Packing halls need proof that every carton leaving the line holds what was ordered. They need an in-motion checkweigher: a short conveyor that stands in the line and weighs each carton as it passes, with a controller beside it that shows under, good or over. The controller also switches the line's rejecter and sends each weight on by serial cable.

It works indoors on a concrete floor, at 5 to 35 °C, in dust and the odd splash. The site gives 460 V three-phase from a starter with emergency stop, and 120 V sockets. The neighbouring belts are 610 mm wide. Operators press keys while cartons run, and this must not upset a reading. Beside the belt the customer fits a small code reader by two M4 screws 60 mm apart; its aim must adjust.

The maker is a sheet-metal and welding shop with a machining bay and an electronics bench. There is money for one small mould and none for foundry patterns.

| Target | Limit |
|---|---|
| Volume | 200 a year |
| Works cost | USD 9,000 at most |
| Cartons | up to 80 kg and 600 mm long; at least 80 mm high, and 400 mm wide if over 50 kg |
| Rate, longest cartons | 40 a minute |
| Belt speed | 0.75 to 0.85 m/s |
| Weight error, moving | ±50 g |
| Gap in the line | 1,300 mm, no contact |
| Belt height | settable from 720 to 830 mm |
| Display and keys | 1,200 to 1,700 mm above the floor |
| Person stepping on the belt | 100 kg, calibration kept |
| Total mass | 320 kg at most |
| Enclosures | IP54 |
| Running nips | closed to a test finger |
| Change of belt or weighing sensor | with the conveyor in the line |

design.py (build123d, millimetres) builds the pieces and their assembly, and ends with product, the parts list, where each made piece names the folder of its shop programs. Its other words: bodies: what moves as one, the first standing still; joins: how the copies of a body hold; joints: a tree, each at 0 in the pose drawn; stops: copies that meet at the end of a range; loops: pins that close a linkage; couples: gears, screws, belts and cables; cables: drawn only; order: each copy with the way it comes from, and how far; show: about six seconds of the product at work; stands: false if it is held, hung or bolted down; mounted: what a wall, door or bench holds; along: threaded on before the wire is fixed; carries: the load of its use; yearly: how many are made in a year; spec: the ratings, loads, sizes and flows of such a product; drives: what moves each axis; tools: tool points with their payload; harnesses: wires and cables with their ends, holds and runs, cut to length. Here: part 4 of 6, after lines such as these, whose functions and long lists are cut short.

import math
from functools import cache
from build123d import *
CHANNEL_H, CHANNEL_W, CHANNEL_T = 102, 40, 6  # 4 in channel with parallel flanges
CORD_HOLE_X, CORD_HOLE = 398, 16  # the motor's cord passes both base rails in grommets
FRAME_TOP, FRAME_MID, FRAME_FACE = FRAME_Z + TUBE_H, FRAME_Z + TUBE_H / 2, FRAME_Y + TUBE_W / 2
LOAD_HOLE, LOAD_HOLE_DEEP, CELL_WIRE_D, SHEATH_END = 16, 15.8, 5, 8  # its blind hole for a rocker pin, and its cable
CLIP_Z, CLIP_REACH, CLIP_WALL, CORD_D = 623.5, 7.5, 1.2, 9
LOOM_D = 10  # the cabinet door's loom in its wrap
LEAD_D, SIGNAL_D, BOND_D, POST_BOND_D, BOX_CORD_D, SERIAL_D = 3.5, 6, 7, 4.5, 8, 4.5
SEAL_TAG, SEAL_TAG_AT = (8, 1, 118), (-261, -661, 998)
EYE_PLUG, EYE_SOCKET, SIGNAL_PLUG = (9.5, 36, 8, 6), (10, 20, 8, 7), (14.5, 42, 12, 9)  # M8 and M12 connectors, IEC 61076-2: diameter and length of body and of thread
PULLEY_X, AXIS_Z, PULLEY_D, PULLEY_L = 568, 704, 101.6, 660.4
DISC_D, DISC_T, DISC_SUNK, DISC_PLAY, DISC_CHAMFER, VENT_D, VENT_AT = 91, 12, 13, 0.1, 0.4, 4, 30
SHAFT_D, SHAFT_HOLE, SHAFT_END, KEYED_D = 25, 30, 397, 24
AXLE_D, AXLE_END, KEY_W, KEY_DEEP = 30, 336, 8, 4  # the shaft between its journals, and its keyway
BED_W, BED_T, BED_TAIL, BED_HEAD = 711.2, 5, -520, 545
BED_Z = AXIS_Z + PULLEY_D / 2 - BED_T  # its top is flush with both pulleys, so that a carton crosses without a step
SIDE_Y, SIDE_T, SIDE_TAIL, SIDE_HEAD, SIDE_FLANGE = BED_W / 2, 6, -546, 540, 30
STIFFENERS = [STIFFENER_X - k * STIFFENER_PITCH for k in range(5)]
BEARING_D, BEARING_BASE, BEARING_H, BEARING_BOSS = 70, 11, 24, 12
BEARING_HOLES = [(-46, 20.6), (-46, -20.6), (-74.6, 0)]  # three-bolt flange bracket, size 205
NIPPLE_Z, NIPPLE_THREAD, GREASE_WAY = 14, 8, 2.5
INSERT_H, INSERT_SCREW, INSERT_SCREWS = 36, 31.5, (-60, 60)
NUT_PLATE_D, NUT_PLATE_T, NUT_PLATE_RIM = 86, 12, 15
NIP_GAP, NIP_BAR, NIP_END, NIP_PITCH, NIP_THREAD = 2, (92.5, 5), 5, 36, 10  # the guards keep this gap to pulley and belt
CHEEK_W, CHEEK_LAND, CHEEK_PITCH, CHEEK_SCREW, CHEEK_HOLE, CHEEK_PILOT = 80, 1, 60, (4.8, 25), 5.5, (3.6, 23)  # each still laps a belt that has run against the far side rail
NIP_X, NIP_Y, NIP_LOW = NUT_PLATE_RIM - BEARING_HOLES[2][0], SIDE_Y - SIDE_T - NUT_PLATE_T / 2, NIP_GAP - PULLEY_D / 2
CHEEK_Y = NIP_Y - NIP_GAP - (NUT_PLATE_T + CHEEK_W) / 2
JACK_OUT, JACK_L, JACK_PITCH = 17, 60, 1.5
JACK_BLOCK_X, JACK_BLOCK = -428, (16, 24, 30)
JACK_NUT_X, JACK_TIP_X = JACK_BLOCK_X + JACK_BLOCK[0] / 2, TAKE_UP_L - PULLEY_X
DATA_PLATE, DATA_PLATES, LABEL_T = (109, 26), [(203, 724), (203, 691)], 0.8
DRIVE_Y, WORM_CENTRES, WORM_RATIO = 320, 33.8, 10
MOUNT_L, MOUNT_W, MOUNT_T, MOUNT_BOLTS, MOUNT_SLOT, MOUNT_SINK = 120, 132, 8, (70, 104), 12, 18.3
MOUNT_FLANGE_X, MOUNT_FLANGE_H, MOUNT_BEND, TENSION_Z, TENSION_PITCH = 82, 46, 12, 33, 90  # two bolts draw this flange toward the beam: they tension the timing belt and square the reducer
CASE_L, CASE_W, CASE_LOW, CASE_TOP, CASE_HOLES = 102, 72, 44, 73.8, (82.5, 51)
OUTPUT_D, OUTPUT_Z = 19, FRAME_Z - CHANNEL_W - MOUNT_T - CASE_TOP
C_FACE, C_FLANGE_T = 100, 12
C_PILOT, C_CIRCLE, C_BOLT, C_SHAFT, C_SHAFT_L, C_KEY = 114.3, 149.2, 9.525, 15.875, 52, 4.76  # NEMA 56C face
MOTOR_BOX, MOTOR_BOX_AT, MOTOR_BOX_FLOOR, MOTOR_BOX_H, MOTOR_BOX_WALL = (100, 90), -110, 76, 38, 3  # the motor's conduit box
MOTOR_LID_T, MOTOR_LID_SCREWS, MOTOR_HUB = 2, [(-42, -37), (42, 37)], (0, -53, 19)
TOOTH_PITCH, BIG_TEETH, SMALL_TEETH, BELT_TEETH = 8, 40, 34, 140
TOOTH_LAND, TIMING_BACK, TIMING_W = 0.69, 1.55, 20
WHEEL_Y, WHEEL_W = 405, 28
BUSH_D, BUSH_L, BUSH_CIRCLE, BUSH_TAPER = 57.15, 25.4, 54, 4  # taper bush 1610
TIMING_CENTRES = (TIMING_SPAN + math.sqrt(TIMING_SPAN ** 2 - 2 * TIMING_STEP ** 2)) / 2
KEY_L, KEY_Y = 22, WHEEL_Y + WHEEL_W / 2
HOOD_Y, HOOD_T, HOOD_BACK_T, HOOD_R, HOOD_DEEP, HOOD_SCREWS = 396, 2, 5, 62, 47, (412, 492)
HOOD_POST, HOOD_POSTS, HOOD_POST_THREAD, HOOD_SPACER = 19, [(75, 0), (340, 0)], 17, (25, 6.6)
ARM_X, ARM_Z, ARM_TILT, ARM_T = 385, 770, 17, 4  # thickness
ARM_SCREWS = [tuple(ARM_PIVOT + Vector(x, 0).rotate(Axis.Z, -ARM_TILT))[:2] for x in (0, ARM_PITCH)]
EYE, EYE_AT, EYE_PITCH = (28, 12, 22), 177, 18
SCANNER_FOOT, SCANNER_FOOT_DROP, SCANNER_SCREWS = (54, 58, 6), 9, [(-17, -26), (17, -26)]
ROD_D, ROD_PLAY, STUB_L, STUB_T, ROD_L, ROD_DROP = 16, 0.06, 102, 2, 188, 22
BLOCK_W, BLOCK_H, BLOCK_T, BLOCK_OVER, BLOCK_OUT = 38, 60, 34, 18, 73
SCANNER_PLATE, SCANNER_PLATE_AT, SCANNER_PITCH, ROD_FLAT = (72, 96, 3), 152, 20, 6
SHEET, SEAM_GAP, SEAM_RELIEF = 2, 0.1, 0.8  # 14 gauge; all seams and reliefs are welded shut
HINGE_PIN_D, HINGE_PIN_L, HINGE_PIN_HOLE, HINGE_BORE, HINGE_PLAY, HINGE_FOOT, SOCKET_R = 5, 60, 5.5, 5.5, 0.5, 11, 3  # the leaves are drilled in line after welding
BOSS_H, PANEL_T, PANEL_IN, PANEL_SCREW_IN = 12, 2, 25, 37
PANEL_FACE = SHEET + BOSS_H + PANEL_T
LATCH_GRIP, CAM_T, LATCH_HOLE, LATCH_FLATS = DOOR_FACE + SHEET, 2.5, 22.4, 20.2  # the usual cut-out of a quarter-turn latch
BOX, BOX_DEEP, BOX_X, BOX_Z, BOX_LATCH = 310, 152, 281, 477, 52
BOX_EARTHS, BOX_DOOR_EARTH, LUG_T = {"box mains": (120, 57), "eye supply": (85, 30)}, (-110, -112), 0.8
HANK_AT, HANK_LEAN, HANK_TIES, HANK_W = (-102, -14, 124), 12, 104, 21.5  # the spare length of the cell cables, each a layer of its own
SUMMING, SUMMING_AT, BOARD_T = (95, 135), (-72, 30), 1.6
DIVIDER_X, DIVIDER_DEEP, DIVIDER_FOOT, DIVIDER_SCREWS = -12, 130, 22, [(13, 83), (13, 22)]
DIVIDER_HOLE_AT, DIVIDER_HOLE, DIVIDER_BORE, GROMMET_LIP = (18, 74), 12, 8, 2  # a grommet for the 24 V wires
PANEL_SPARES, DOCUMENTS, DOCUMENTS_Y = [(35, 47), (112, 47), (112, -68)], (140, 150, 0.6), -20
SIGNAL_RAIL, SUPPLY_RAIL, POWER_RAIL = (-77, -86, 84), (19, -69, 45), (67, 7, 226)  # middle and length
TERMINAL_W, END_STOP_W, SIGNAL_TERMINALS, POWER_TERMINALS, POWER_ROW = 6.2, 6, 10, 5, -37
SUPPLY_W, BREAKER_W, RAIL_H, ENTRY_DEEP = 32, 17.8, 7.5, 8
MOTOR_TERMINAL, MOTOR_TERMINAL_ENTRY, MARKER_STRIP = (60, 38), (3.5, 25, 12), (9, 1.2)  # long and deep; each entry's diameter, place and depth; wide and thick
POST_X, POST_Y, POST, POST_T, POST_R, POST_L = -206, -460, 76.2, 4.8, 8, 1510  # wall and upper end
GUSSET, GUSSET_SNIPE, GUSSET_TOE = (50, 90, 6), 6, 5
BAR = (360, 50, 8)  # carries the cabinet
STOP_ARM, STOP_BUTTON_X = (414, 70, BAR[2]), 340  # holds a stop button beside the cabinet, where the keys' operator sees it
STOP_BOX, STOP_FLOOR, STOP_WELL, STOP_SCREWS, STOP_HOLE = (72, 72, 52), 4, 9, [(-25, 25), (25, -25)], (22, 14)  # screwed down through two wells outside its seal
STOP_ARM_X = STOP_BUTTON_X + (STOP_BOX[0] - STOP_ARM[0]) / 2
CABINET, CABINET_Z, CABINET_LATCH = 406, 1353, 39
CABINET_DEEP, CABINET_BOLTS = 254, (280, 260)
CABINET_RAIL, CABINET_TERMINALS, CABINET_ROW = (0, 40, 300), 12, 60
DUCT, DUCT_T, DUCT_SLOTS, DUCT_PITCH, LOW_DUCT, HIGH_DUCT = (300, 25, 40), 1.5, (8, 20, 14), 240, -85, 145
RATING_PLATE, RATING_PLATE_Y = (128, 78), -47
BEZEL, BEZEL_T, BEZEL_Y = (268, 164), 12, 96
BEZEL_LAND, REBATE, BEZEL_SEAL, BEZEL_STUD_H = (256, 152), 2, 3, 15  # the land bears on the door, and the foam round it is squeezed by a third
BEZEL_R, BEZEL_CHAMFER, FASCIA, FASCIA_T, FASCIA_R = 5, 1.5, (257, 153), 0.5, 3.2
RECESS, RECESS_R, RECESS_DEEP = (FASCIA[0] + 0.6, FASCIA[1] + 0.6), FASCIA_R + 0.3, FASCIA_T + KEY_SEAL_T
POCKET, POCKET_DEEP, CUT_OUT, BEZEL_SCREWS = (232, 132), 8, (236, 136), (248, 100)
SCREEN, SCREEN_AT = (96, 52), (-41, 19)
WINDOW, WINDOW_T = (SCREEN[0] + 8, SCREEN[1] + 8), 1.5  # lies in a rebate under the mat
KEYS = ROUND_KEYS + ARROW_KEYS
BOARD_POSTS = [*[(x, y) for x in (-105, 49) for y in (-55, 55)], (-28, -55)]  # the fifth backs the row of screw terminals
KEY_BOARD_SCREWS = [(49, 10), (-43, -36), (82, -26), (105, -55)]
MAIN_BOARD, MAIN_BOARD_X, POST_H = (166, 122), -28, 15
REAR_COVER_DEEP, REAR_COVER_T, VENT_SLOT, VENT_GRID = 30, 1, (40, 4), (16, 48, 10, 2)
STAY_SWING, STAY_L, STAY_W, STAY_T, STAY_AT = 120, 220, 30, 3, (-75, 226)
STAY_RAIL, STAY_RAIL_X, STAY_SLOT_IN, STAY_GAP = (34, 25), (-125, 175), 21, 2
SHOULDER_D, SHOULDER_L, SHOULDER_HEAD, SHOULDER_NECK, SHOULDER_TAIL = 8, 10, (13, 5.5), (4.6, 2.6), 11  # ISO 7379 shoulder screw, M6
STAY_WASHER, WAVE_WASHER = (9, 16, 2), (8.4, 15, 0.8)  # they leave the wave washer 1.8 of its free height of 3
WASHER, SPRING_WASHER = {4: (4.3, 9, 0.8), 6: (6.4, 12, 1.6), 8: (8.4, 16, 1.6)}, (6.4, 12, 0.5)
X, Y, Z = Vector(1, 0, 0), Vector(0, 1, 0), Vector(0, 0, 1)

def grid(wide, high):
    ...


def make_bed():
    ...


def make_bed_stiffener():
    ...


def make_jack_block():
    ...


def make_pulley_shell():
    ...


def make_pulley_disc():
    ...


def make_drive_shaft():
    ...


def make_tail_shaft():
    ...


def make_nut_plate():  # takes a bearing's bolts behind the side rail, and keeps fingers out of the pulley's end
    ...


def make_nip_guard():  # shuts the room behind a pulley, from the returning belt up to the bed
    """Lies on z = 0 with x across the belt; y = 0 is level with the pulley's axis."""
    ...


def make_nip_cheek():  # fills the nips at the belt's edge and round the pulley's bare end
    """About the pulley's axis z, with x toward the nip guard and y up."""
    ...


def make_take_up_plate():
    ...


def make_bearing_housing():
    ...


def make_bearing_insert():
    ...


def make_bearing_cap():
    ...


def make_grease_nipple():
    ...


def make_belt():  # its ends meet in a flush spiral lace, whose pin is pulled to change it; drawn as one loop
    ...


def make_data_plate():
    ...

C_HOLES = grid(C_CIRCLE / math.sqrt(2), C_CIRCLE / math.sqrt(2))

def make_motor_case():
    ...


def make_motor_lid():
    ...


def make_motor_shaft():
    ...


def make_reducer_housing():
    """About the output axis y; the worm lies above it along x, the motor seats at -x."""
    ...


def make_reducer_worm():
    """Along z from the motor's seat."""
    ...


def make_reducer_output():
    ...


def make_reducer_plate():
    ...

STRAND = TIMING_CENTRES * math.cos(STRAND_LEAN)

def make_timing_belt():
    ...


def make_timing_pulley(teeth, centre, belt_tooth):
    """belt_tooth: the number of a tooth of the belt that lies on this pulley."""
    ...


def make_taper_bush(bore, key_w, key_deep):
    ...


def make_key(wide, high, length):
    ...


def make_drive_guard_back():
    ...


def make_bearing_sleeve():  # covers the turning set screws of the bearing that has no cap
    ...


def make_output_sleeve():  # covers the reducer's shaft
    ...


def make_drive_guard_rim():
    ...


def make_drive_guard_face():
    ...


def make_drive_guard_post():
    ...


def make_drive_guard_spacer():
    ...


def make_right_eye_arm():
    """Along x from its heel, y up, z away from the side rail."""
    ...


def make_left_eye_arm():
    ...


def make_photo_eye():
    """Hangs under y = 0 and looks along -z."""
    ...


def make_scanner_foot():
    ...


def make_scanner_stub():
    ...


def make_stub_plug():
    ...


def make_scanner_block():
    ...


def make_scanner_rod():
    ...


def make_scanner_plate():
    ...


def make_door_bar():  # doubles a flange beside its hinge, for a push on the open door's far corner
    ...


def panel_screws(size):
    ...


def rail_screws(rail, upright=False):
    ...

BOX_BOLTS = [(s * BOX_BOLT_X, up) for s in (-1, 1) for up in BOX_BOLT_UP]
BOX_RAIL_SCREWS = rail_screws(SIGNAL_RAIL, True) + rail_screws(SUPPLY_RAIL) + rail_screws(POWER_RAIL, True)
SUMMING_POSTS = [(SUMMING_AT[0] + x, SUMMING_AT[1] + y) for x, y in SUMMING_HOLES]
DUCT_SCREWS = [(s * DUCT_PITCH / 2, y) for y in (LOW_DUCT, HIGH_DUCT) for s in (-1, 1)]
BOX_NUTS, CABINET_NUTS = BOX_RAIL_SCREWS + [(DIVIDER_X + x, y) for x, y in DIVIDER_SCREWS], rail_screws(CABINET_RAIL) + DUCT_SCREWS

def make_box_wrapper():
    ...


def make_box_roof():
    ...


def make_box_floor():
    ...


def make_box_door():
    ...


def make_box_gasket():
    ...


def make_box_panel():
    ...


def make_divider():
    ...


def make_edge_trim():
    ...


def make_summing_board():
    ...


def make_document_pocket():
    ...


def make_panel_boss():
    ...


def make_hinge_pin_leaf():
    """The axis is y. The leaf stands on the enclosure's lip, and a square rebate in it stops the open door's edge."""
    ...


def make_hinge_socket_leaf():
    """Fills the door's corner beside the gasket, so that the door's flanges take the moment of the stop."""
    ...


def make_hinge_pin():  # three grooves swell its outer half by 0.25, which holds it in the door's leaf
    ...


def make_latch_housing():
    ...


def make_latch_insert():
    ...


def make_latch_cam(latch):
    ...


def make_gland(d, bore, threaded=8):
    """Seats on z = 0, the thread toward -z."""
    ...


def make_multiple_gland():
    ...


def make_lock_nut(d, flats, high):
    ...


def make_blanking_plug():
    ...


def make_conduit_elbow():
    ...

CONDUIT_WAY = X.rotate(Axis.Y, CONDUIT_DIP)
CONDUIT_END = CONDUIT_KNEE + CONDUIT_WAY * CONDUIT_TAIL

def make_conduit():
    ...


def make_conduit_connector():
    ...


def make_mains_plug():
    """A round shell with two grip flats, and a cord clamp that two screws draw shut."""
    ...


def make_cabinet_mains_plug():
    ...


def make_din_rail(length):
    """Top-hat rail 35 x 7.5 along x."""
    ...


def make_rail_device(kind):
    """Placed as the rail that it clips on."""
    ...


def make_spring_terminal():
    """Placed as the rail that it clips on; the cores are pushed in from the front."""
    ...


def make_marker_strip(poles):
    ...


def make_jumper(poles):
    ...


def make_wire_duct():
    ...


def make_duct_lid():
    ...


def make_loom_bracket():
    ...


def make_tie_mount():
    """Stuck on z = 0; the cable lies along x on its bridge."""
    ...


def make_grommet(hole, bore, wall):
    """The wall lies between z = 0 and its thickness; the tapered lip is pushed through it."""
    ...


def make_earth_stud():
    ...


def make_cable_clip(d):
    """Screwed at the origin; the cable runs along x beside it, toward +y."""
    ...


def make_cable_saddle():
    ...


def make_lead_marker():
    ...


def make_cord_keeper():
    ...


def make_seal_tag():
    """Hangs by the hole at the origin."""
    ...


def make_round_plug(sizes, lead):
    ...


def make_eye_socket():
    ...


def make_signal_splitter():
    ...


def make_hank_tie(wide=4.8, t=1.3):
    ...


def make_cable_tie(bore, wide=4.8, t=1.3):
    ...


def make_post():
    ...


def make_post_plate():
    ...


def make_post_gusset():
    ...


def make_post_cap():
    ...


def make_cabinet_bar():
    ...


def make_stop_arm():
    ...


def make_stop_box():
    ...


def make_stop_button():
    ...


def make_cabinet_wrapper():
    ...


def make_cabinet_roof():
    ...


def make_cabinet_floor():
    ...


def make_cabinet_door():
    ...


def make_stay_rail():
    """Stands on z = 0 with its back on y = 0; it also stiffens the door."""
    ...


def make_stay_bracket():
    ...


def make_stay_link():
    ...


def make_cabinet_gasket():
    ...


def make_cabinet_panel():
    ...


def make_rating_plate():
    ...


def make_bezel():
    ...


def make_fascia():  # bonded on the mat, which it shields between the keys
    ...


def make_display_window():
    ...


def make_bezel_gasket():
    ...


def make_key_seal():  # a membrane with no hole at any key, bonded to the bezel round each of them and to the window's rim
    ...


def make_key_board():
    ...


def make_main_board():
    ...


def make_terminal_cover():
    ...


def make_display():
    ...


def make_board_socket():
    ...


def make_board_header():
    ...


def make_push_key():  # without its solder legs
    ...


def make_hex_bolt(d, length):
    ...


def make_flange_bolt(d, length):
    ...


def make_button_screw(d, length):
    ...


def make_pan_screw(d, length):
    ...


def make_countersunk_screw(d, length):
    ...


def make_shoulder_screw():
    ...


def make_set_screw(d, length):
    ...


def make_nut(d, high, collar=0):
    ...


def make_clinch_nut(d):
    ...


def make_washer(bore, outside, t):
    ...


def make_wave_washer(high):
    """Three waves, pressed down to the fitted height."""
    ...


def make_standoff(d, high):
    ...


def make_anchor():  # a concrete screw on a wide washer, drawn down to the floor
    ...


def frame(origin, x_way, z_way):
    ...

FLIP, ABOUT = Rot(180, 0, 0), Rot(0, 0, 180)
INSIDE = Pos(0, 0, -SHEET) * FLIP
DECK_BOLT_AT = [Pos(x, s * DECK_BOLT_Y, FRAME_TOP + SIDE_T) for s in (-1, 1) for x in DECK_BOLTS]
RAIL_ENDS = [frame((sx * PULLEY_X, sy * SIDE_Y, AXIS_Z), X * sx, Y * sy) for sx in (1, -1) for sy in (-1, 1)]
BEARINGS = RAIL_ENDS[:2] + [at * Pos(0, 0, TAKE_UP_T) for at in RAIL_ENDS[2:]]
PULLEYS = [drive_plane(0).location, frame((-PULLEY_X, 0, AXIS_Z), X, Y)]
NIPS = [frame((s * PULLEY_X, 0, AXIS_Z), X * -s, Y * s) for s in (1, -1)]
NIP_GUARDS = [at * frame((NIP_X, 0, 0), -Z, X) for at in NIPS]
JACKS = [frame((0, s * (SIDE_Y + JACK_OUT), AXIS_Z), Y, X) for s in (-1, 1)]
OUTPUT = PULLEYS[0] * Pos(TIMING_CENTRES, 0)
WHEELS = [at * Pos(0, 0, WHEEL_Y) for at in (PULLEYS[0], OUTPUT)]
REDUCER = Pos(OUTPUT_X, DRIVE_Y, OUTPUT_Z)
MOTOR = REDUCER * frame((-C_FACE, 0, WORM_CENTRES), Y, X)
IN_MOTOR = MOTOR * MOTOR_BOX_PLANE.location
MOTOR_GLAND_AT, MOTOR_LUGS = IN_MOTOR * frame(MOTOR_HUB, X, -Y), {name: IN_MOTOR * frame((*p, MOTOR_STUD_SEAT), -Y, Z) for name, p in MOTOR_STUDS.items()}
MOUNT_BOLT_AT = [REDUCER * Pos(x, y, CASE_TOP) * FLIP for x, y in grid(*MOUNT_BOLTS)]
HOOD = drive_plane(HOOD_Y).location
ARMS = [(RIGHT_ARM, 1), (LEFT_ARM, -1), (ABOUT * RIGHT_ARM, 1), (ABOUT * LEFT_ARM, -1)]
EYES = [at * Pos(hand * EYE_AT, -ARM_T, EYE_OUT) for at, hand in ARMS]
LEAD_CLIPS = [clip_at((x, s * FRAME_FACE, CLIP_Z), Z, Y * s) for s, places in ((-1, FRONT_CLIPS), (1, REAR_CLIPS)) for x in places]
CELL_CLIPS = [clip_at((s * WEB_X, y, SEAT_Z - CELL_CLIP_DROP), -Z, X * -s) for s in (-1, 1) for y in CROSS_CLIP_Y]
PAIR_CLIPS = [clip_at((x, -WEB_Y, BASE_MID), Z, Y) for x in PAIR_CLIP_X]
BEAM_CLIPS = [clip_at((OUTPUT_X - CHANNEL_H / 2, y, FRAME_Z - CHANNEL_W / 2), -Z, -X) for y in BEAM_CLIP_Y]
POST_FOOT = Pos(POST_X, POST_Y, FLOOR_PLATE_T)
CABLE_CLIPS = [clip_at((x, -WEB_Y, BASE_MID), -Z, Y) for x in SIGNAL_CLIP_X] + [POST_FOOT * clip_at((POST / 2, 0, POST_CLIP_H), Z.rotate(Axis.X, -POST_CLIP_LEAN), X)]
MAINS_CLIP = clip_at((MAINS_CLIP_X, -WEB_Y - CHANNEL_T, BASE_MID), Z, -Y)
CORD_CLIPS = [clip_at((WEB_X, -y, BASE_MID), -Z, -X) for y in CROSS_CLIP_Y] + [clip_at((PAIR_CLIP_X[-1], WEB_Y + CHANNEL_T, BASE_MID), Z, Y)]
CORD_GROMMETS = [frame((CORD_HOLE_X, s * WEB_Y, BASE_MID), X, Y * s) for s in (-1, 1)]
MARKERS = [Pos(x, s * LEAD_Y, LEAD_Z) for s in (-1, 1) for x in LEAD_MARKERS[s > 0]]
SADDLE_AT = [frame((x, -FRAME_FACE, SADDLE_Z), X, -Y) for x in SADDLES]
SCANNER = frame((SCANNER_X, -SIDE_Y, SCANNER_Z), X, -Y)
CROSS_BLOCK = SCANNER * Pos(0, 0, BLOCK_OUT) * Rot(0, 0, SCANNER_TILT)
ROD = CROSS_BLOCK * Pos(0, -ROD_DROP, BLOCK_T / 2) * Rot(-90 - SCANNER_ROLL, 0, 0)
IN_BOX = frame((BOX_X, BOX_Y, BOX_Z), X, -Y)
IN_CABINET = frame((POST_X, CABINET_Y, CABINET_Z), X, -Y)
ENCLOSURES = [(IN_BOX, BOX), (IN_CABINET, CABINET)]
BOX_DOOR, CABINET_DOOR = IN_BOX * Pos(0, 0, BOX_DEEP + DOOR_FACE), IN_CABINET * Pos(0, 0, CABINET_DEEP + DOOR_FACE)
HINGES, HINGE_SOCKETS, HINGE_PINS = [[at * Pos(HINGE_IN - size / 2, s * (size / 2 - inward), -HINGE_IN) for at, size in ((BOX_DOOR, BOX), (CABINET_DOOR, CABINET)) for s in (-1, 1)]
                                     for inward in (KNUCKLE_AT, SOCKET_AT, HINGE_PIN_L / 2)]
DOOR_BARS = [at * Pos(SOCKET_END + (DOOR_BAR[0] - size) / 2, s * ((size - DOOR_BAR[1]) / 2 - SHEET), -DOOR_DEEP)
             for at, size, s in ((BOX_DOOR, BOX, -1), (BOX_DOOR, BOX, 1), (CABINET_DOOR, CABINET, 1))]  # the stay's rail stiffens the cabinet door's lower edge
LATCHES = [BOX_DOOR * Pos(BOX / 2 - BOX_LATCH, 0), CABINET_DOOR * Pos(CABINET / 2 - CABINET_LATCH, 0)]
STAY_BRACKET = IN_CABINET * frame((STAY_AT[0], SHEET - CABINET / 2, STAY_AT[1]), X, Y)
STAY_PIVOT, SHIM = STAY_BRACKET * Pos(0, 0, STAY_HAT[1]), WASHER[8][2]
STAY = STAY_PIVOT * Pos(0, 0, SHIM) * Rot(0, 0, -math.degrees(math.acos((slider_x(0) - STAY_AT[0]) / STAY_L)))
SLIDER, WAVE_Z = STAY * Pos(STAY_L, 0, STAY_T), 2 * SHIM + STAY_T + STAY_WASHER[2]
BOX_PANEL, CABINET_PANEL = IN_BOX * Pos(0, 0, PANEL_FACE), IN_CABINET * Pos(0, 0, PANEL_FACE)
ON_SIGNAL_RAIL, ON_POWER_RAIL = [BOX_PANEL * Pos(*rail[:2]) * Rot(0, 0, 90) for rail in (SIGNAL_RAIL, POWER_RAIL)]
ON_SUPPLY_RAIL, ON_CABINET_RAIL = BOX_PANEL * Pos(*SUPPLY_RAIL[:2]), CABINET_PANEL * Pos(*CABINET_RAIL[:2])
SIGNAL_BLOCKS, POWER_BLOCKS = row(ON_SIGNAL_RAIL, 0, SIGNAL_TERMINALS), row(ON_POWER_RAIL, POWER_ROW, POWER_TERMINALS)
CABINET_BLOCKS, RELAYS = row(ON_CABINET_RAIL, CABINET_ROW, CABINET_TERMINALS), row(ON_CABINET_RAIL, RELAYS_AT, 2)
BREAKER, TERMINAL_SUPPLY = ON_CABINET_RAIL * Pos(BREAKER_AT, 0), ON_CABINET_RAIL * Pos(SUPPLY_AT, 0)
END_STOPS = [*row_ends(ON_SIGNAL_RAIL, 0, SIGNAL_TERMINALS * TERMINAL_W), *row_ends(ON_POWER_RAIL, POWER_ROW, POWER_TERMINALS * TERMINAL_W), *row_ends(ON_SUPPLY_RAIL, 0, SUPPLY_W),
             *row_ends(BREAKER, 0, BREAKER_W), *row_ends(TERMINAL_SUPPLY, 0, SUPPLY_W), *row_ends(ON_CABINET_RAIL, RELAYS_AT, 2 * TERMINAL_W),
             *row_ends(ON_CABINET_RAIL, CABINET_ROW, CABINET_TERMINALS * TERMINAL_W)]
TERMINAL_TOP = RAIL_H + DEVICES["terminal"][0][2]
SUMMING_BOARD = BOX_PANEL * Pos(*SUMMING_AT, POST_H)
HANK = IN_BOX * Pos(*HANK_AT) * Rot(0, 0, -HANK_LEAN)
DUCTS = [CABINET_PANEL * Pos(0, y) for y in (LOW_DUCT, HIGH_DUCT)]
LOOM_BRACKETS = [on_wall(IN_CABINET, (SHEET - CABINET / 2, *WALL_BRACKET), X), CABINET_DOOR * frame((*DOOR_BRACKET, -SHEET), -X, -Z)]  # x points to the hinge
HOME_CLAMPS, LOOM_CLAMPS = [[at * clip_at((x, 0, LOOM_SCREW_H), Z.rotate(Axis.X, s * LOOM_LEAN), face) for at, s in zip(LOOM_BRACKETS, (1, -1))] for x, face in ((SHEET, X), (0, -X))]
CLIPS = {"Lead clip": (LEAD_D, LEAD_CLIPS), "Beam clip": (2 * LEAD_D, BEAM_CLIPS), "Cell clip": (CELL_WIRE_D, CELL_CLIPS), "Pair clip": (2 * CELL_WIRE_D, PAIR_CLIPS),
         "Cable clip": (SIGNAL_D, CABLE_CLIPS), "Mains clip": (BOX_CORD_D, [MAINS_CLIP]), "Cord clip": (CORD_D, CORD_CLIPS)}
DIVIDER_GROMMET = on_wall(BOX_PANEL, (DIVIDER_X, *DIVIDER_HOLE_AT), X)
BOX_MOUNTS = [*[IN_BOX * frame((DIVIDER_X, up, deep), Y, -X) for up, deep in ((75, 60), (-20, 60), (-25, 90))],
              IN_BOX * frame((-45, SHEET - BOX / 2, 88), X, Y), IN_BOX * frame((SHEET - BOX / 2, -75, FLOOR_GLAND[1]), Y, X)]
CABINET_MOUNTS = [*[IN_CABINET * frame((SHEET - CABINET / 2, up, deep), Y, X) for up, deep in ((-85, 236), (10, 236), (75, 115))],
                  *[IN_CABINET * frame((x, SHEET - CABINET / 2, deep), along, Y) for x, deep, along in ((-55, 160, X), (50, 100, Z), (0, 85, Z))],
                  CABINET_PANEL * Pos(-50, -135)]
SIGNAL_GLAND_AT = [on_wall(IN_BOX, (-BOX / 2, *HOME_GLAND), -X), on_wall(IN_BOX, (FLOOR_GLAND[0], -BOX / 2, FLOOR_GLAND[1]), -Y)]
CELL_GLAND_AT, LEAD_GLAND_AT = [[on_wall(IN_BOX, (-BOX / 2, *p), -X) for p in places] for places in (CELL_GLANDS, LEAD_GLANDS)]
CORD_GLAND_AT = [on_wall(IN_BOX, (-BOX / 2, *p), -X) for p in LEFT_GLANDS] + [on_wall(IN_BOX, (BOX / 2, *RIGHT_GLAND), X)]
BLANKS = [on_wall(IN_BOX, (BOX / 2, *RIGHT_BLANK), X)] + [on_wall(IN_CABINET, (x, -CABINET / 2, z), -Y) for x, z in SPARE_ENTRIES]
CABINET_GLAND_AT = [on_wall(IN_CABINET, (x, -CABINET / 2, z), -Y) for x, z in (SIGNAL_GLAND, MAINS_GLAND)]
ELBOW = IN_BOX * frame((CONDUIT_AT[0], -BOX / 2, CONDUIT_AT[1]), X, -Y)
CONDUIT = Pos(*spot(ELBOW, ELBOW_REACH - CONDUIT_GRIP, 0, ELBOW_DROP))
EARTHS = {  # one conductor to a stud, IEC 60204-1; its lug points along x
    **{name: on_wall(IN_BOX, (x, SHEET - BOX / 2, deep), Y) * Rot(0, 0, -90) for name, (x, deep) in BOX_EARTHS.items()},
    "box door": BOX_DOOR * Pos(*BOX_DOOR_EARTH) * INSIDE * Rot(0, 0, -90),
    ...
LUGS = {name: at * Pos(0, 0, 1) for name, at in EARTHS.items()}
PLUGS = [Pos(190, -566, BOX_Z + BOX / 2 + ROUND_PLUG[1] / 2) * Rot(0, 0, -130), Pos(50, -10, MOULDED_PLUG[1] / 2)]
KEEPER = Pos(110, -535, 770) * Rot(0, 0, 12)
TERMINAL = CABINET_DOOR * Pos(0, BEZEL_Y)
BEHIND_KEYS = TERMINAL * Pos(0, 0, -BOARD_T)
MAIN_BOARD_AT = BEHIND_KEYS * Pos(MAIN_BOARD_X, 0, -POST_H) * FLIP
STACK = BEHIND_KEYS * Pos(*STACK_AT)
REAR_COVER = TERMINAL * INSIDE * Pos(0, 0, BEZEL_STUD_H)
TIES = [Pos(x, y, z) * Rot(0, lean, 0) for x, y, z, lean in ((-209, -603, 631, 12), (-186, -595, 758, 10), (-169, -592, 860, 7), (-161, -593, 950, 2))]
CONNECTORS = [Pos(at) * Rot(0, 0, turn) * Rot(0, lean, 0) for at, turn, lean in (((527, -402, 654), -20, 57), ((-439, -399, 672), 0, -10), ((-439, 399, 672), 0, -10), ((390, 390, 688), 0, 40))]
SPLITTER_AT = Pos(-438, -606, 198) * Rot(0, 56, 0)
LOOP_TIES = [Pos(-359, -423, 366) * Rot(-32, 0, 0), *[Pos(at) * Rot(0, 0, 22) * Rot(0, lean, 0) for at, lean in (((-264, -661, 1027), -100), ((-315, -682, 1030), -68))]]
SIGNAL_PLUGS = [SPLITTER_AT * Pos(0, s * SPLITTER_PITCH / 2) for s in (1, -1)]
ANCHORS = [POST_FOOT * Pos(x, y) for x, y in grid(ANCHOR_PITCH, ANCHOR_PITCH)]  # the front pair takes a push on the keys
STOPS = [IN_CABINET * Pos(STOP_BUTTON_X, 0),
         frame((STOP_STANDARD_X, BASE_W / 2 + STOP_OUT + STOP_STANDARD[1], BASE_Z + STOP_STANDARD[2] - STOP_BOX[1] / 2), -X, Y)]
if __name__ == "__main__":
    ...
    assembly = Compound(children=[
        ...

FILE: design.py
        Pos((BED_HEAD + BED_TAIL) / 2, 0, BED_Z) * make_bed(),  # Bed-1
        *[frame((x, 0, BED_Z), -X, -Y) * make_bed_stiffener() for x in STIFFENERS],  # Bed stiffener
        *[frame((JACK_BLOCK_X, s * SIDE_Y, AXIS_Z), X, Y * s) * make_jack_block() for s in (-1, 1)],  # Jack block
        *[at * make_washer(*WASHER[8]) for at in DECK_BOLT_AT],  # Deck washer
        *[at * Pos(0, 0, WASHER[8][2]) * make_hex_bolt(8, 25) for at in DECK_BOLT_AT],  # Deck bolt
        *[at * make_pulley_shell() for at in PULLEYS],  # Pulley shell
        *[at * end * Pos(0, 0, PULLEY_L / 2 - DISC_SUNK - DISC_T) * make_pulley_disc() for at in PULLEYS for end in (FLIP, Pos())],  # Pulley disc
        PULLEYS[0] * make_drive_shaft(),  # Drive shaft-1
        PULLEYS[1] * make_tail_shaft(),  # Tail shaft-1
        *[at * Pos(0, 0, -SIDE_T - NUT_PLATE_T) * make_nut_plate() for at in RAIL_ENDS],  # Nut plate
        *[at * make_nip_guard() for at in NIP_GUARDS],  # Nip guard
        *[at * Pos(x, y, NIP_BAR[1]) * make_button_screw(6, 12) for at in NIP_GUARDS for x, y in grid(2 * NIP_Y, NIP_PITCH)],  # Nip guard screw
        *[at * Pos(0, 0, s * CHEEK_Y) * make_nip_cheek() for at in NIPS for s in (-1, 1)],  # Nip cheek
        *[at * Pos(x, y, NIP_BAR[1]) * make_pan_screw(*CHEEK_SCREW) for at in NIP_GUARDS for x, y in grid(2 * CHEEK_Y, CHEEK_PITCH)],  # Cheek screw
        *[at * make_take_up_plate() for at in RAIL_ENDS[2:]],  # Take-up plate
        *[at * make_bearing_housing() for at in BEARINGS],  # Bearing housing
        *[at * make_bearing_insert() for at in BEARINGS],  # Bearing insert
        *[at * Rot(0, 0, turn) * frame((SHAFT_D / 2 + 6, 0, INSERT_SCREW), Y, X) * make_set_screw(6, 6) for at in BEARINGS for turn in INSERT_SCREWS],  # Bearing set screw
        *[BEARINGS[k] * Pos(0, 0, BEARING_H) * make_bearing_cap() for k in (0, 2, 3)],  # Bearing cap
        *[at * frame((BEARING_D / 2, 0, NIPPLE_Z), Y, X) * make_grease_nipple() for at in BEARINGS],  # Grease nipple
        *[at * Pos(x, y, BEARING_BASE) * make_hex_bolt(10, 30) for at in BEARINGS[:2] for x, y in BEARING_HOLES],  # Bearing bolt
        *[at * Pos(x, y, BEARING_BASE) * make_hex_bolt(10, 35) for at in BEARINGS[2:] for x, y in BEARING_HOLES],  # Take-up bolt
        *[at * Pos(0, 0, JACK_TIP_X + JACK_L) * make_hex_bolt(10, JACK_L) for at in JACKS],  # Jack screw
        *[at * Pos(0, 0, JACK_NUT_X) * make_nut(10, 5) for at in JACKS],  # Jack lock nut
        Pos(0, 0, AXIS_Z) * make_belt(),  # Belt-1
        *[frame((x, -SIDE_Y, z), X, -Y) * make_data_plate() for x, z in DATA_PLATES],  # Data plate

        MOTOR * make_motor_case(),  # Motor case-1
        MOTOR * make_motor_shaft(),  # Motor shaft-1
        MOTOR_GLAND_AT * make_gland(20, CORD_D),  # Motor gland-1
        *[at * Pos(0, 0, LUG_T) * make_washer(*WASHER[4]) for at in MOTOR_LUGS.values()],  # Motor terminal washer
        *[at * Pos(0, 0, LUG_T + WASHER[4][2]) * make_nut(4, 3.2) for at in MOTOR_LUGS.values()],  # Motor terminal nut
        IN_MOTOR * Pos(0, 0, MOTOR_BOX_H) * make_motor_lid(),  # Motor lid-1
        *[IN_MOTOR * Pos(*p, MOTOR_BOX_H + MOTOR_LID_T) * make_pan_screw(4, 10) for p in MOTOR_LID_SCREWS],  # Motor lid screw
        MOTOR * Pos(C_SHAFT / 2 - 2.75, 0, 31) * make_key(C_KEY, C_KEY, 35),  # Motor key-1
        *[MOTOR * Pos(x, y, C_FLANGE_T) * make_hex_bolt(C_BOLT, 25.4) for x, y in C_HOLES],  # Motor bolt
        REDUCER * make_reducer_housing(),  # Reducer housing-1
        MOTOR * make_reducer_worm(),  # Reducer worm-1
        OUTPUT * Pos(0, 0, DRIVE_Y) * make_reducer_output(),  # Reducer output-1
        REDUCER * Pos(0, 0, CASE_TOP) * make_reducer_plate(),  # Reducer plate-1
        *[REDUCER * Pos(x, y, CASE_TOP + MOUNT_T - 0.19) * make_countersunk_screw(8, 20) for x, y in grid(*CASE_HOLES)],  # Reducer screw
        *[at * make_washer(*WASHER[8]) for at in MOUNT_BOLT_AT],  # Mount washer
        *[at * Pos(0, 0, WASHER[8][2]) * make_hex_bolt(8, 25) for at in MOUNT_BOLT_AT],  # Mount bolt
        *[REDUCER * frame((MOUNT_FLANGE_X, s * TENSION_PITCH / 2, CASE_TOP + TENSION_Z), Y, X) * make_flange_bolt(6, 45) for s in (-1, 1)],  # Tension bolt
        WHEELS[0] * make_timing_pulley(BIG_TEETH, 0, BELT_TEETH - 5),  # Large timing pulley-1
        WHEELS[1] * make_timing_pulley(SMALL_TEETH, TIMING_CENTRES, round(STRAND / TOOTH_PITCH) + 5),  # Small timing pulley-1
        WHEELS[0] * make_taper_bush(KEYED_D, KEY_W, 3.3),  # Shaft bush-1
        WHEELS[1] * make_taper_bush(OUTPUT_D, 6, 2.8),  # Output bush-1
        *[at * Pos(0, s * BUSH_CIRCLE / 2, WHEEL_W) * make_set_screw(C_BOLT, 16) for at in WHEELS for s in (-1, 1)],  # Bush screw
        PULLEYS[0] * Pos(KEYED_D / 2 - KEY_DEEP, 0, KEY_Y) * make_key(KEY_W, 7, KEY_L),  # Shaft key-1
        OUTPUT * Pos(OUTPUT_D / 2 - 3.5, 0, KEY_Y) * make_key(6, 6, KEY_L),  # Output key-1
        WHEELS[0] * Pos(0, 0, (WHEEL_W - TIMING_W) / 2) * make_timing_belt(),  # Timing belt-1
        HOOD * make_drive_guard_back(),  # Drive guard back-1
        HOOD * FLIP * make_bearing_sleeve(),  # Bearing sleeve-1
        HOOD * Pos(TIMING_CENTRES, 0) * FLIP * make_output_sleeve(),  # Output sleeve-1
        *[at * make_drive_guard_rim() for at in (HOOD, HOOD * Pos(TIMING_CENTRES, 0) * ABOUT)],  # Drive guard rim
        HOOD * Pos(0, 0, HOOD_DEEP) * make_drive_guard_face(),  # Drive guard face-1
        *[HOOD * Pos(*p, HOOD_BACK_T) * make_drive_guard_post() for p in HOOD_POSTS],  # Drive guard post
        *[HOOD * Pos(*p) * end * make_button_screw(8, 16) for end in (FLIP, Pos(0, 0, HOOD_DEEP + HOOD_T)) for p in HOOD_POSTS],  # Drive guard screw
        *[frame((x, FRAME_FACE, FRAME_MID), X, Y) * make_drive_guard_spacer() for x in HOOD_SCREWS],  # Drive guard spacer
        *[frame((x, HOOD_Y + HOOD_BACK_T, FRAME_MID), X, Y) * make_hex_bolt(6, 20) for x in HOOD_SCREWS],  # Drive guard bolt

        *[at * make_right_eye_arm() for at, hand in ARMS if hand > 0],  # Right eye arm
        *[at * make_left_eye_arm() for at, hand in ARMS if hand < 0],  # Left eye arm
        *[at * Pos(hand * x, y, ARM_T) * make_hex_bolt(6, 10) for at, hand in ARMS for x, y in ARM_SCREWS],  # Arm screw
        *[at * make_photo_eye() for at in EYES[:2]],  # Eye sender
        *[at * make_photo_eye() for at in EYES[2:]],  # Eye receiver
        *[at * frame((s * EYE_PITCH / 2, ARM_T, 0), X, Y) * make_pan_screw(3, 10) for at in EYES for s in (-1, 1)],  # Eye screw
        *[at * make_cable_clip(LEAD_D) for at in LEAD_CLIPS],  # Lead clip
        *[at * make_cable_clip(2 * LEAD_D) for at in BEAM_CLIPS],  # Beam clip
        *[at * make_cable_clip(CELL_WIRE_D) for at in CELL_CLIPS],  # Cell clip
        *[at * make_cable_clip(2 * CELL_WIRE_D) for at in PAIR_CLIPS],  # Pair clip
        *[at * make_cable_clip(SIGNAL_D) for at in CABLE_CLIPS],  # Cable clip
        MAINS_CLIP * make_cable_clip(BOX_CORD_D),  # Mains clip-1
        *[at * make_cable_clip(CORD_D) for at in CORD_CLIPS],  # Cord clip
        *[at * make_cable_saddle() for at in SADDLE_AT],  # Cable saddle
        *[at * Pos(0, 0, 2 * CLIP_WALL) * make_pan_screw(4, 8) for at in SADDLE_AT],  # Saddle screw
        *[at * Pos(0, 0, 2 * CLIP_WALL) * make_pan_screw(4, 8) for _, places in CLIPS.values() for at in places],  # Clip screw
        *[at * make_grommet(CORD_HOLE, CORD_D, CHANNEL_T) for at in CORD_GROMMETS],  # Cord grommet
        *[at * make_lead_marker() for at in MARKERS],  # Lead marker
        *[at * make_round_plug(EYE_PLUG, LEAD_D) for at in CONNECTORS],  # Eye plug
        *[at * FLIP * make_eye_socket() for at in CONNECTORS],  # Eye socket
        SCANNER * make_scanner_foot(),  # Scanner foot-1
        SCANNER * Pos(0, 0, SCANNER_FOOT[2]) * make_scanner_stub(),  # Scanner stub-1
        SCANNER * Pos(0, 0, STUB_L) * make_stub_plug(),  # Stub plug-1
        *[SCANNER * Pos(x, y, SCANNER_FOOT[2]) * make_button_screw(6, 12) for x, y in SCANNER_SCREWS],  # Scanner foot screw
        CROSS_BLOCK * make_scanner_block(),  # Scanner block-1
        CROSS_BLOCK * frame((0, ROD_D / 2 + 10, BLOCK_T / 2), X, Y) * make_set_screw(8, 10),  # Stub set screw-1
        *[CROSS_BLOCK * Pos(s * BLOCK_W / 4, -ROD_DROP, (BLOCK_T + ROD_D) / 2 + 8) * make_set_screw(6, 8) for s in (-1, 1)],  # Rod set screw
        ROD * make_scanner_rod(),  # Scanner rod-1
        ROD * Pos(SCANNER_PLATE_AT, 0, ROD_FLAT) * make_scanner_plate(),  # Scanner plate-1
        *[ROD * Pos(SCANNER_PLATE_AT + s * SCANNER_PITCH / 2, 0, ROD_FLAT + SCANNER_PLATE[2]) * make_pan_screw(4, 12) for s in (-1, 1)],  # Scanner plate screw

        IN_BOX * make_box_wrapper(),  # Box wrapper-1
        IN_BOX * Pos(0, BOX / 2) * make_box_roof(),  # Box roof-1
        IN_BOX * ABOUT * Pos(0, BOX / 2) * make_box_floor(),  # Box floor-1
        *[IN_BOX * Pos(*p, SHEET) * make_washer(*WASHER[6]) for p in BOX_BOLTS],  # Box bolt washer
        *[IN_BOX * Pos(*p, SHEET + WASHER[6][2]) * make_hex_bolt(6, 12) for p in BOX_BOLTS],  # Box bolt
        BOX_DOOR * make_box_door(),  # Box door-1
        *[at * make_door_bar() for at in DOOR_BARS[:2]],  # Box door bar
        BOX_DOOR * INSIDE * make_box_gasket(),  # Box gasket-1
        BOX_DOOR * Pos(0, DOCUMENTS_Y) * INSIDE * make_document_pocket(),  # Document pocket-1
        BOX_PANEL * Pos(0, 0, -PANEL_T) * make_box_panel(),  # Box panel-1
        BOX_PANEL * Pos(DIVIDER_X, 0) * make_divider(),  # Divider-1
        BOX_PANEL * Pos(DIVIDER_X + SHEET / 2, 0, DIVIDER_DEEP) * make_edge_trim(),  # Edge trim-1
        DIVIDER_GROMMET * make_grommet(DIVIDER_HOLE, DIVIDER_BORE, SHEET),  # Divider grommet-1
        *[at * make_tie_mount() for at in BOX_MOUNTS],  # Box tie mount
        *[BOX_PANEL * Pos(DIVIDER_X + x, y, SHEET) * make_pan_screw(4, 8) for x, y in DIVIDER_SCREWS],  # Divider screw
        SUMMING_BOARD * make_summing_board(),  # Summing board-1
        *[BOX_PANEL * Pos(*p, -PANEL_T) * FLIP * make_clinch_nut(3) for p in SUMMING_POSTS],  # Summing nut
        *[BOX_PANEL * Pos(*p) * make_standoff(3, POST_H) for p in SUMMING_POSTS],  # Summing standoff
        *[BOX_PANEL * Pos(*p, POST_H + BOARD_T) * make_pan_screw(3, 6) for p in SUMMING_POSTS],  # Summing screw
        ON_SIGNAL_RAIL * make_din_rail(SIGNAL_RAIL[2]),  # Signal rail-1
        ON_SUPPLY_RAIL * make_din_rail(SUPPLY_RAIL[2]),  # Supply rail-1
        ON_POWER_RAIL * make_din_rail(POWER_RAIL[2]),  # Power rail-1
        *[BOX_PANEL * Pos(*p, 1) * make_pan_screw(4, 6) for p in BOX_RAIL_SCREWS],  # Box rail screw
        *[at * make_rail_device("terminal") for at in SIGNAL_BLOCKS],  # Signal terminal
        *[at * make_spring_terminal() for at in POWER_BLOCKS[:3]],  # Power terminal
        *[at * make_spring_terminal() for at in POWER_BLOCKS[3:]],  # Earth terminal
        POWER_BLOCKS[1] * Pos(0, 0, RAIL_H + MOTOR_TERMINAL[1]) * make_marker_strip(3),  # Marker strip-1
        *[SIGNAL_BLOCKS[k] * Pos(1.5 * TERMINAL_W, 0, TERMINAL_TOP) * make_jumper(4) for k in (0, 6)],  # Supply jumper
        ON_SUPPLY_RAIL * make_rail_device("supply"),  # Eye supply-1
        *[HANK * frame((0, s * HANK_TIES / 2, 0), -X, Y) * make_hank_tie() for s in (-1, 1)],  # Hank tie
        *[at * make_gland(12, SIGNAL_D) for at in SIGNAL_GLAND_AT],  # Signal gland
        *[at * make_gland(12, CELL_WIRE_D) for at in CELL_GLAND_AT],  # Cell gland
        *[at * make_gland(12, LEAD_D) for at in LEAD_GLAND_AT],  # Lead gland
        *[at * INSIDE * make_lock_nut(12, 15, 2.8) for at in SIGNAL_GLAND_AT + CELL_GLAND_AT + LEAD_GLAND_AT],  # Signal gland nut
        CORD_GLAND_AT[0] * make_gland(20, BOX_CORD_D),  # Cord gland-1
        CORD_GLAND_AT[1] * make_gland(20, BOND_D),  # Bond gland-1
        CORD_GLAND_AT[2] * make_gland(20, CORD_D),  # Power gland-1
        *[at * make_blanking_plug() for at in BLANKS],  # Blanking plug
        *[at * INSIDE * make_lock_nut(20, 24, 3) for at in (*CORD_GLAND_AT, ELBOW, *BLANKS)],  # Cord gland nut
        ELBOW * make_conduit_elbow(),  # Conduit elbow-1
        CONDUIT * make_conduit(),  # Conduit-1
        CONDUIT * frame(CONDUIT_END, Y, CONDUIT_WAY) * make_conduit_connector(),  # Conduit connector-1
        PLUGS[0] * make_mains_plug(),  # Mains plug-1
        KEEPER * make_cord_keeper(),  # Cord keeper-1
        PLUGS[1] * make_cabinet_mains_plug(),  # Cabinet mains plug-1

        *[at * Pos(*p, SHEET) * make_panel_boss() for at, size in ENCLOSURES for p in panel_screws(size)],  # Panel boss
        *[at * Pos(*p, PANEL_FACE) * make_button_screw(6, 10) for at, size in ENCLOSURES for p in panel_screws(size)],  # Panel screw
        *[at * Pos(*p, -PANEL_T) * FLIP * make_clinch_nut(4) for at, nuts in ((BOX_PANEL, BOX_NUTS), (CABINET_PANEL, CABINET_NUTS)) for p in nuts],  # Panel nut
        *[at * make_hinge_pin_leaf() for at in HINGES[:2]],  # Box hinge pin leaf
        *[at * make_hinge_pin_leaf() for at in HINGES[2:]],  # Cabinet hinge pin leaf
        *[at * make_hinge_socket_leaf() for at in HINGE_SOCKETS[:2]],  # Box hinge socket leaf
        *[at * make_hinge_socket_leaf() for at in HINGE_SOCKETS[2:]],  # Cabinet hinge socket leaf
        *[at * frame((0, -HINGE_PIN_L / 2, 0), X, Y) * make_hinge_pin() for at in HINGE_PINS],  # Hinge pin
        *[at * make_latch_housing() for at in LATCHES],  # Latch housing
        LATCHES[0] * make_latch_insert(),  # Box latch insert-1
        LATCHES[1] * make_latch_insert(),  # Cabinet latch insert-1
        *[at * INSIDE * Rot(0, 0, 30) * make_lock_nut(22, 27, 4) for at in LATCHES],  # Latch nut
        LATCHES[0] * Pos(0, 0, -LATCH_GRIP) * make_latch_cam(BOX_LATCH),  # Box latch cam-1
        LATCHES[1] * Pos(0, 0, -LATCH_GRIP) * make_latch_cam(CABINET_LATCH),  # Cabinet latch cam-1
        *[at * Pos(0, 0, -LATCH_GRIP - CAM_T) * FLIP * make_hex_bolt(6, 8) for at in LATCHES],  # Cam screw
        *[at * make_earth_stud() for at in EARTHS.values()],  # Earth stud
        *[at * Pos(0, 0, LUG_T) * make_washer(*WASHER[6]) for at in LUGS.values()],  # Earth washer
        *[at * Pos(0, 0, LUG_T + WASHER[6][2]) * make_washer(*SPRING_WASHER) for at in LUGS.values()],  # Earth spring washer
        *[at * Pos(0, 0, LUG_T + WASHER[6][2] + SPRING_WASHER[2]) * make_nut(6, 5.2) for at in LUGS.values()],  # Earth nut

        Pos(POST_X, POST_Y) * make_post_plate(),  # Post plate-1
        POST_FOOT * make_post(),  # Post-1
        *[POST_FOOT * Rot(0, 0, 90 * k) * frame((POST / 2, GUSSET[2] / 2, 0), X, -Y) * make_post_gusset() for k in range(4)],  # Post gusset
        POST_FOOT * Pos(0, 0, POST_L) * make_post_cap(),  # Post cap-1
        *[at * make_anchor() for at in ANCHORS],  # Floor anchor

        *[IN_CABINET * Pos(0, s * CABINET_BOLTS[1] / 2, -BAR[2]) * make_cabinet_bar() for s in (-1, 1)],  # Cabinet bar
        IN_CABINET * Pos(STOP_ARM_X, 0, -STOP_ARM[2]) * make_stop_arm(),  # Stop arm-1
        *[at * make_stop_box() for at in STOPS],  # Stop box
        *[at * Pos(0, 0, STOP_BOX[2]) * make_stop_button() for at in STOPS],  # Stop button
        *[at * Pos(*p, STOP_FLOOR) * make_pan_screw(4, 10) for at in STOPS for p in STOP_SCREWS],  # Stop box screw
        IN_CABINET * make_cabinet_wrapper(),  # Cabinet wrapper-1
        IN_CABINET * Pos(0, CABINET / 2) * make_cabinet_roof(),  # Cabinet roof-1
        IN_CABINET * ABOUT * Pos(0, CABINET / 2) * make_cabinet_floor(),  # Cabinet floor-1
        *[IN_CABINET * Pos(*p, SHEET) * make_washer(*WASHER[8]) for p in grid(*CABINET_BOLTS)],  # Cabinet bolt washer
        *[IN_CABINET * Pos(*p, SHEET + WASHER[8][2]) * make_hex_bolt(8, 12) for p in grid(*CABINET_BOLTS)],  # Cabinet bolt
        CABINET_GLAND_AT[0] * make_multiple_gland(),  # Cabinet gland-1
        CABINET_GLAND_AT[1] * make_gland(25, CORD_D),  # Mains gland-1
        *[at * make_cable_tie(16) for at in TIES],  # Cable tie
        *[at * make_cable_tie(2 * SIGNAL_D, 3.6, 1) for at in LOOP_TIES],  # Loop tie
        Pos(*SEAL_TAG_AT) * make_seal_tag(),  # Seal tag-1
        SPLITTER_AT * make_signal_splitter(),  # Signal splitter-1
        *[at * make_round_plug(SIGNAL_PLUG, SIGNAL_D) for at in SIGNAL_PLUGS],  # Signal plug
        *[at * INSIDE * make_lock_nut(25, 30, 3.5) for at in CABINET_GLAND_AT],  # Cabinet gland nut
        CABINET_PANEL * Pos(0, 0, -PANEL_T) * make_cabinet_panel(),  # Cabinet panel-1
        ON_CABINET_RAIL * make_din_rail(CABINET_RAIL[2]),  # Cabinet rail-1
        *[CABINET_PANEL * Pos(*p, 1) * make_pan_screw(4, 6) for p in rail_screws(CABINET_RAIL)],  # Cabinet rail screw
        *[at * make_wire_duct() for at in DUCTS],  # Wire duct
        *[at * Pos(0, 0, DUCT[2]) * make_duct_lid() for at in DUCTS],  # Duct lid
        *[CABINET_PANEL * Pos(*p, DUCT_T) * make_pan_screw(4, 6) for p in DUCT_SCREWS],  # Duct screw
        BREAKER * make_rail_device("breaker"),  # Breaker-1
        TERMINAL_SUPPLY * make_rail_device("supply"),  # Terminal supply-1
        *[at * make_rail_device("relay") for at in RELAYS],  # Output relay
        *[at * make_rail_device("terminal") for at in CABINET_BLOCKS],  # Cabinet terminal
        *[at * make_rail_device("stop") for at in END_STOPS],  # End stop
        *[at * make_tie_mount() for at in CABINET_MOUNTS],  # Cabinet tie mount
        *[at * make_loom_bracket() for at in LOOM_BRACKETS],  # Loom bracket
        *[at * make_cable_clip(SIGNAL_D) for at in HOME_CLAMPS],  # Home clamp
        *[at * make_cable_clip(LOOM_D) for at in LOOM_CLAMPS],  # Loom clamp
        *[at * Pos(0, 0, 2 * CLIP_WALL) * make_pan_screw(4, 12) for at in HOME_CLAMPS],  # Clamp screw
        *[at * Pos(0, 0, 2 * CLIP_WALL) * make_nut(4, 3.2) for at in LOOM_CLAMPS],  # Clamp nut
        CABINET_DOOR * make_cabinet_door(),  # Cabinet door-1
        DOOR_BARS[2] * make_door_bar(),  # Cabinet door bar-1
        CABINET_DOOR * INSIDE * make_cabinet_gasket(),  # Cabinet gasket-1
        CABINET_DOOR * frame((0, SLIDER.position.Z + STAY_GAP - CABINET_Z, -SHEET), X, Y) * make_stay_rail(),  # Stay rail-1
        STAY_BRACKET * make_stay_bracket(),  # Stay bracket-1
        STAY * make_stay_link(),  # Stay link-1
        *[at * make_shoulder_screw() for at in (STAY_PIVOT, SLIDER)],  # Stay screw
        *[at * Pos(0, 0, -STAY_T) * FLIP * make_nut(6, 5.2, 1.8) for at in (STAY_PIVOT, SLIDER)],  # Stay nut
        *[STAY_PIVOT * Pos(0, 0, z) * make_washer(*WASHER[8]) for z in (0, SHIM + STAY_T)],  # Friction washer
        STAY_PIVOT * Pos(0, 0, 2 * SHIM + STAY_T) * make_washer(*STAY_WASHER),  # Stay washer-1
        STAY_PIVOT * Pos(0, 0, WAVE_Z) * make_wave_washer(SHOULDER_L - WAVE_Z),  # Wave washer-1
        CABINET_DOOR * Pos(0, RATING_PLATE_Y) * make_rating_plate(),  # Rating plate-1
        TERMINAL * make_bezel_gasket(),  # Bezel gasket-1
        TERMINAL * make_bezel(),  # Bezel-1
        TERMINAL * Pos(0, 0, BEZEL_T - RECESS_DEEP) * make_key_seal(),  # Key seal-1
        TERMINAL * Pos(0, 0, BEZEL_T - FASCIA_T) * make_fascia(),  # Fascia-1
        TERMINAL * Pos(*SCREEN_AT, BEZEL_T - RECESS_DEEP - WINDOW_T) * make_display_window(),  # Display window-1
        BEHIND_KEYS * make_key_board(),  # Key board-1
        TERMINAL * Pos(*SCREEN_AT) * make_display(),  # Display-1
        *[TERMINAL * Pos(*p) * make_push_key() for p in KEYS],  # Push key
        *[BEHIND_KEYS * Pos(*p) * FLIP * make_pan_screw(3, 6) for p in KEY_BOARD_SCREWS],  # Key board screw
        *[BEHIND_KEYS * Pos(*p) * FLIP * make_standoff(3, POST_H) for p in BOARD_POSTS],  # Main standoff
        MAIN_BOARD_AT * make_main_board(),  # Main board-1
        STACK * FLIP * make_board_socket(),  # Board socket-1
        STACK * Pos(0, 0, -POST_H) * make_board_header(),  # Board header-1
        *[BEHIND_KEYS * Pos(*p, -POST_H - BOARD_T) * FLIP * make_pan_screw(3, 6) for p in BOARD_POSTS],  # Main board screw
        *[TERMINAL * INSIDE * Pos(*p) * make_standoff(4, BEZEL_STUD_H) for p in grid(*BEZEL_SCREWS)],  # Bezel standoff
        REAR_COVER * make_terminal_cover(),  # Terminal cover-1
        *[REAR_COVER * Pos(*p, REAR_COVER_T) * make_pan_screw(4, 8) for p in grid(*BEZEL_SCREWS)],  # Cover screw
    ])


# ======== The product
BLACK, YELLOW, BOX_GREY, CABINET_GREY, BLUE_GREY = "#1f2023 paint", "#e4d23e paint", "#84817e paint", "#959d9f paint", "#425a66 paint"
S235, DC01, GALVANISED = "mild steel S235", "steel DC01", "galvanised steel DX51D"
RIGHT, LEFT, REAR, FRONT, ABOVE, BELOW = [1, 0, 0], [-1, 0, 0], [0, 1, 0], [0, -1, 0], [0, 0, 1], [0, 0, -1]
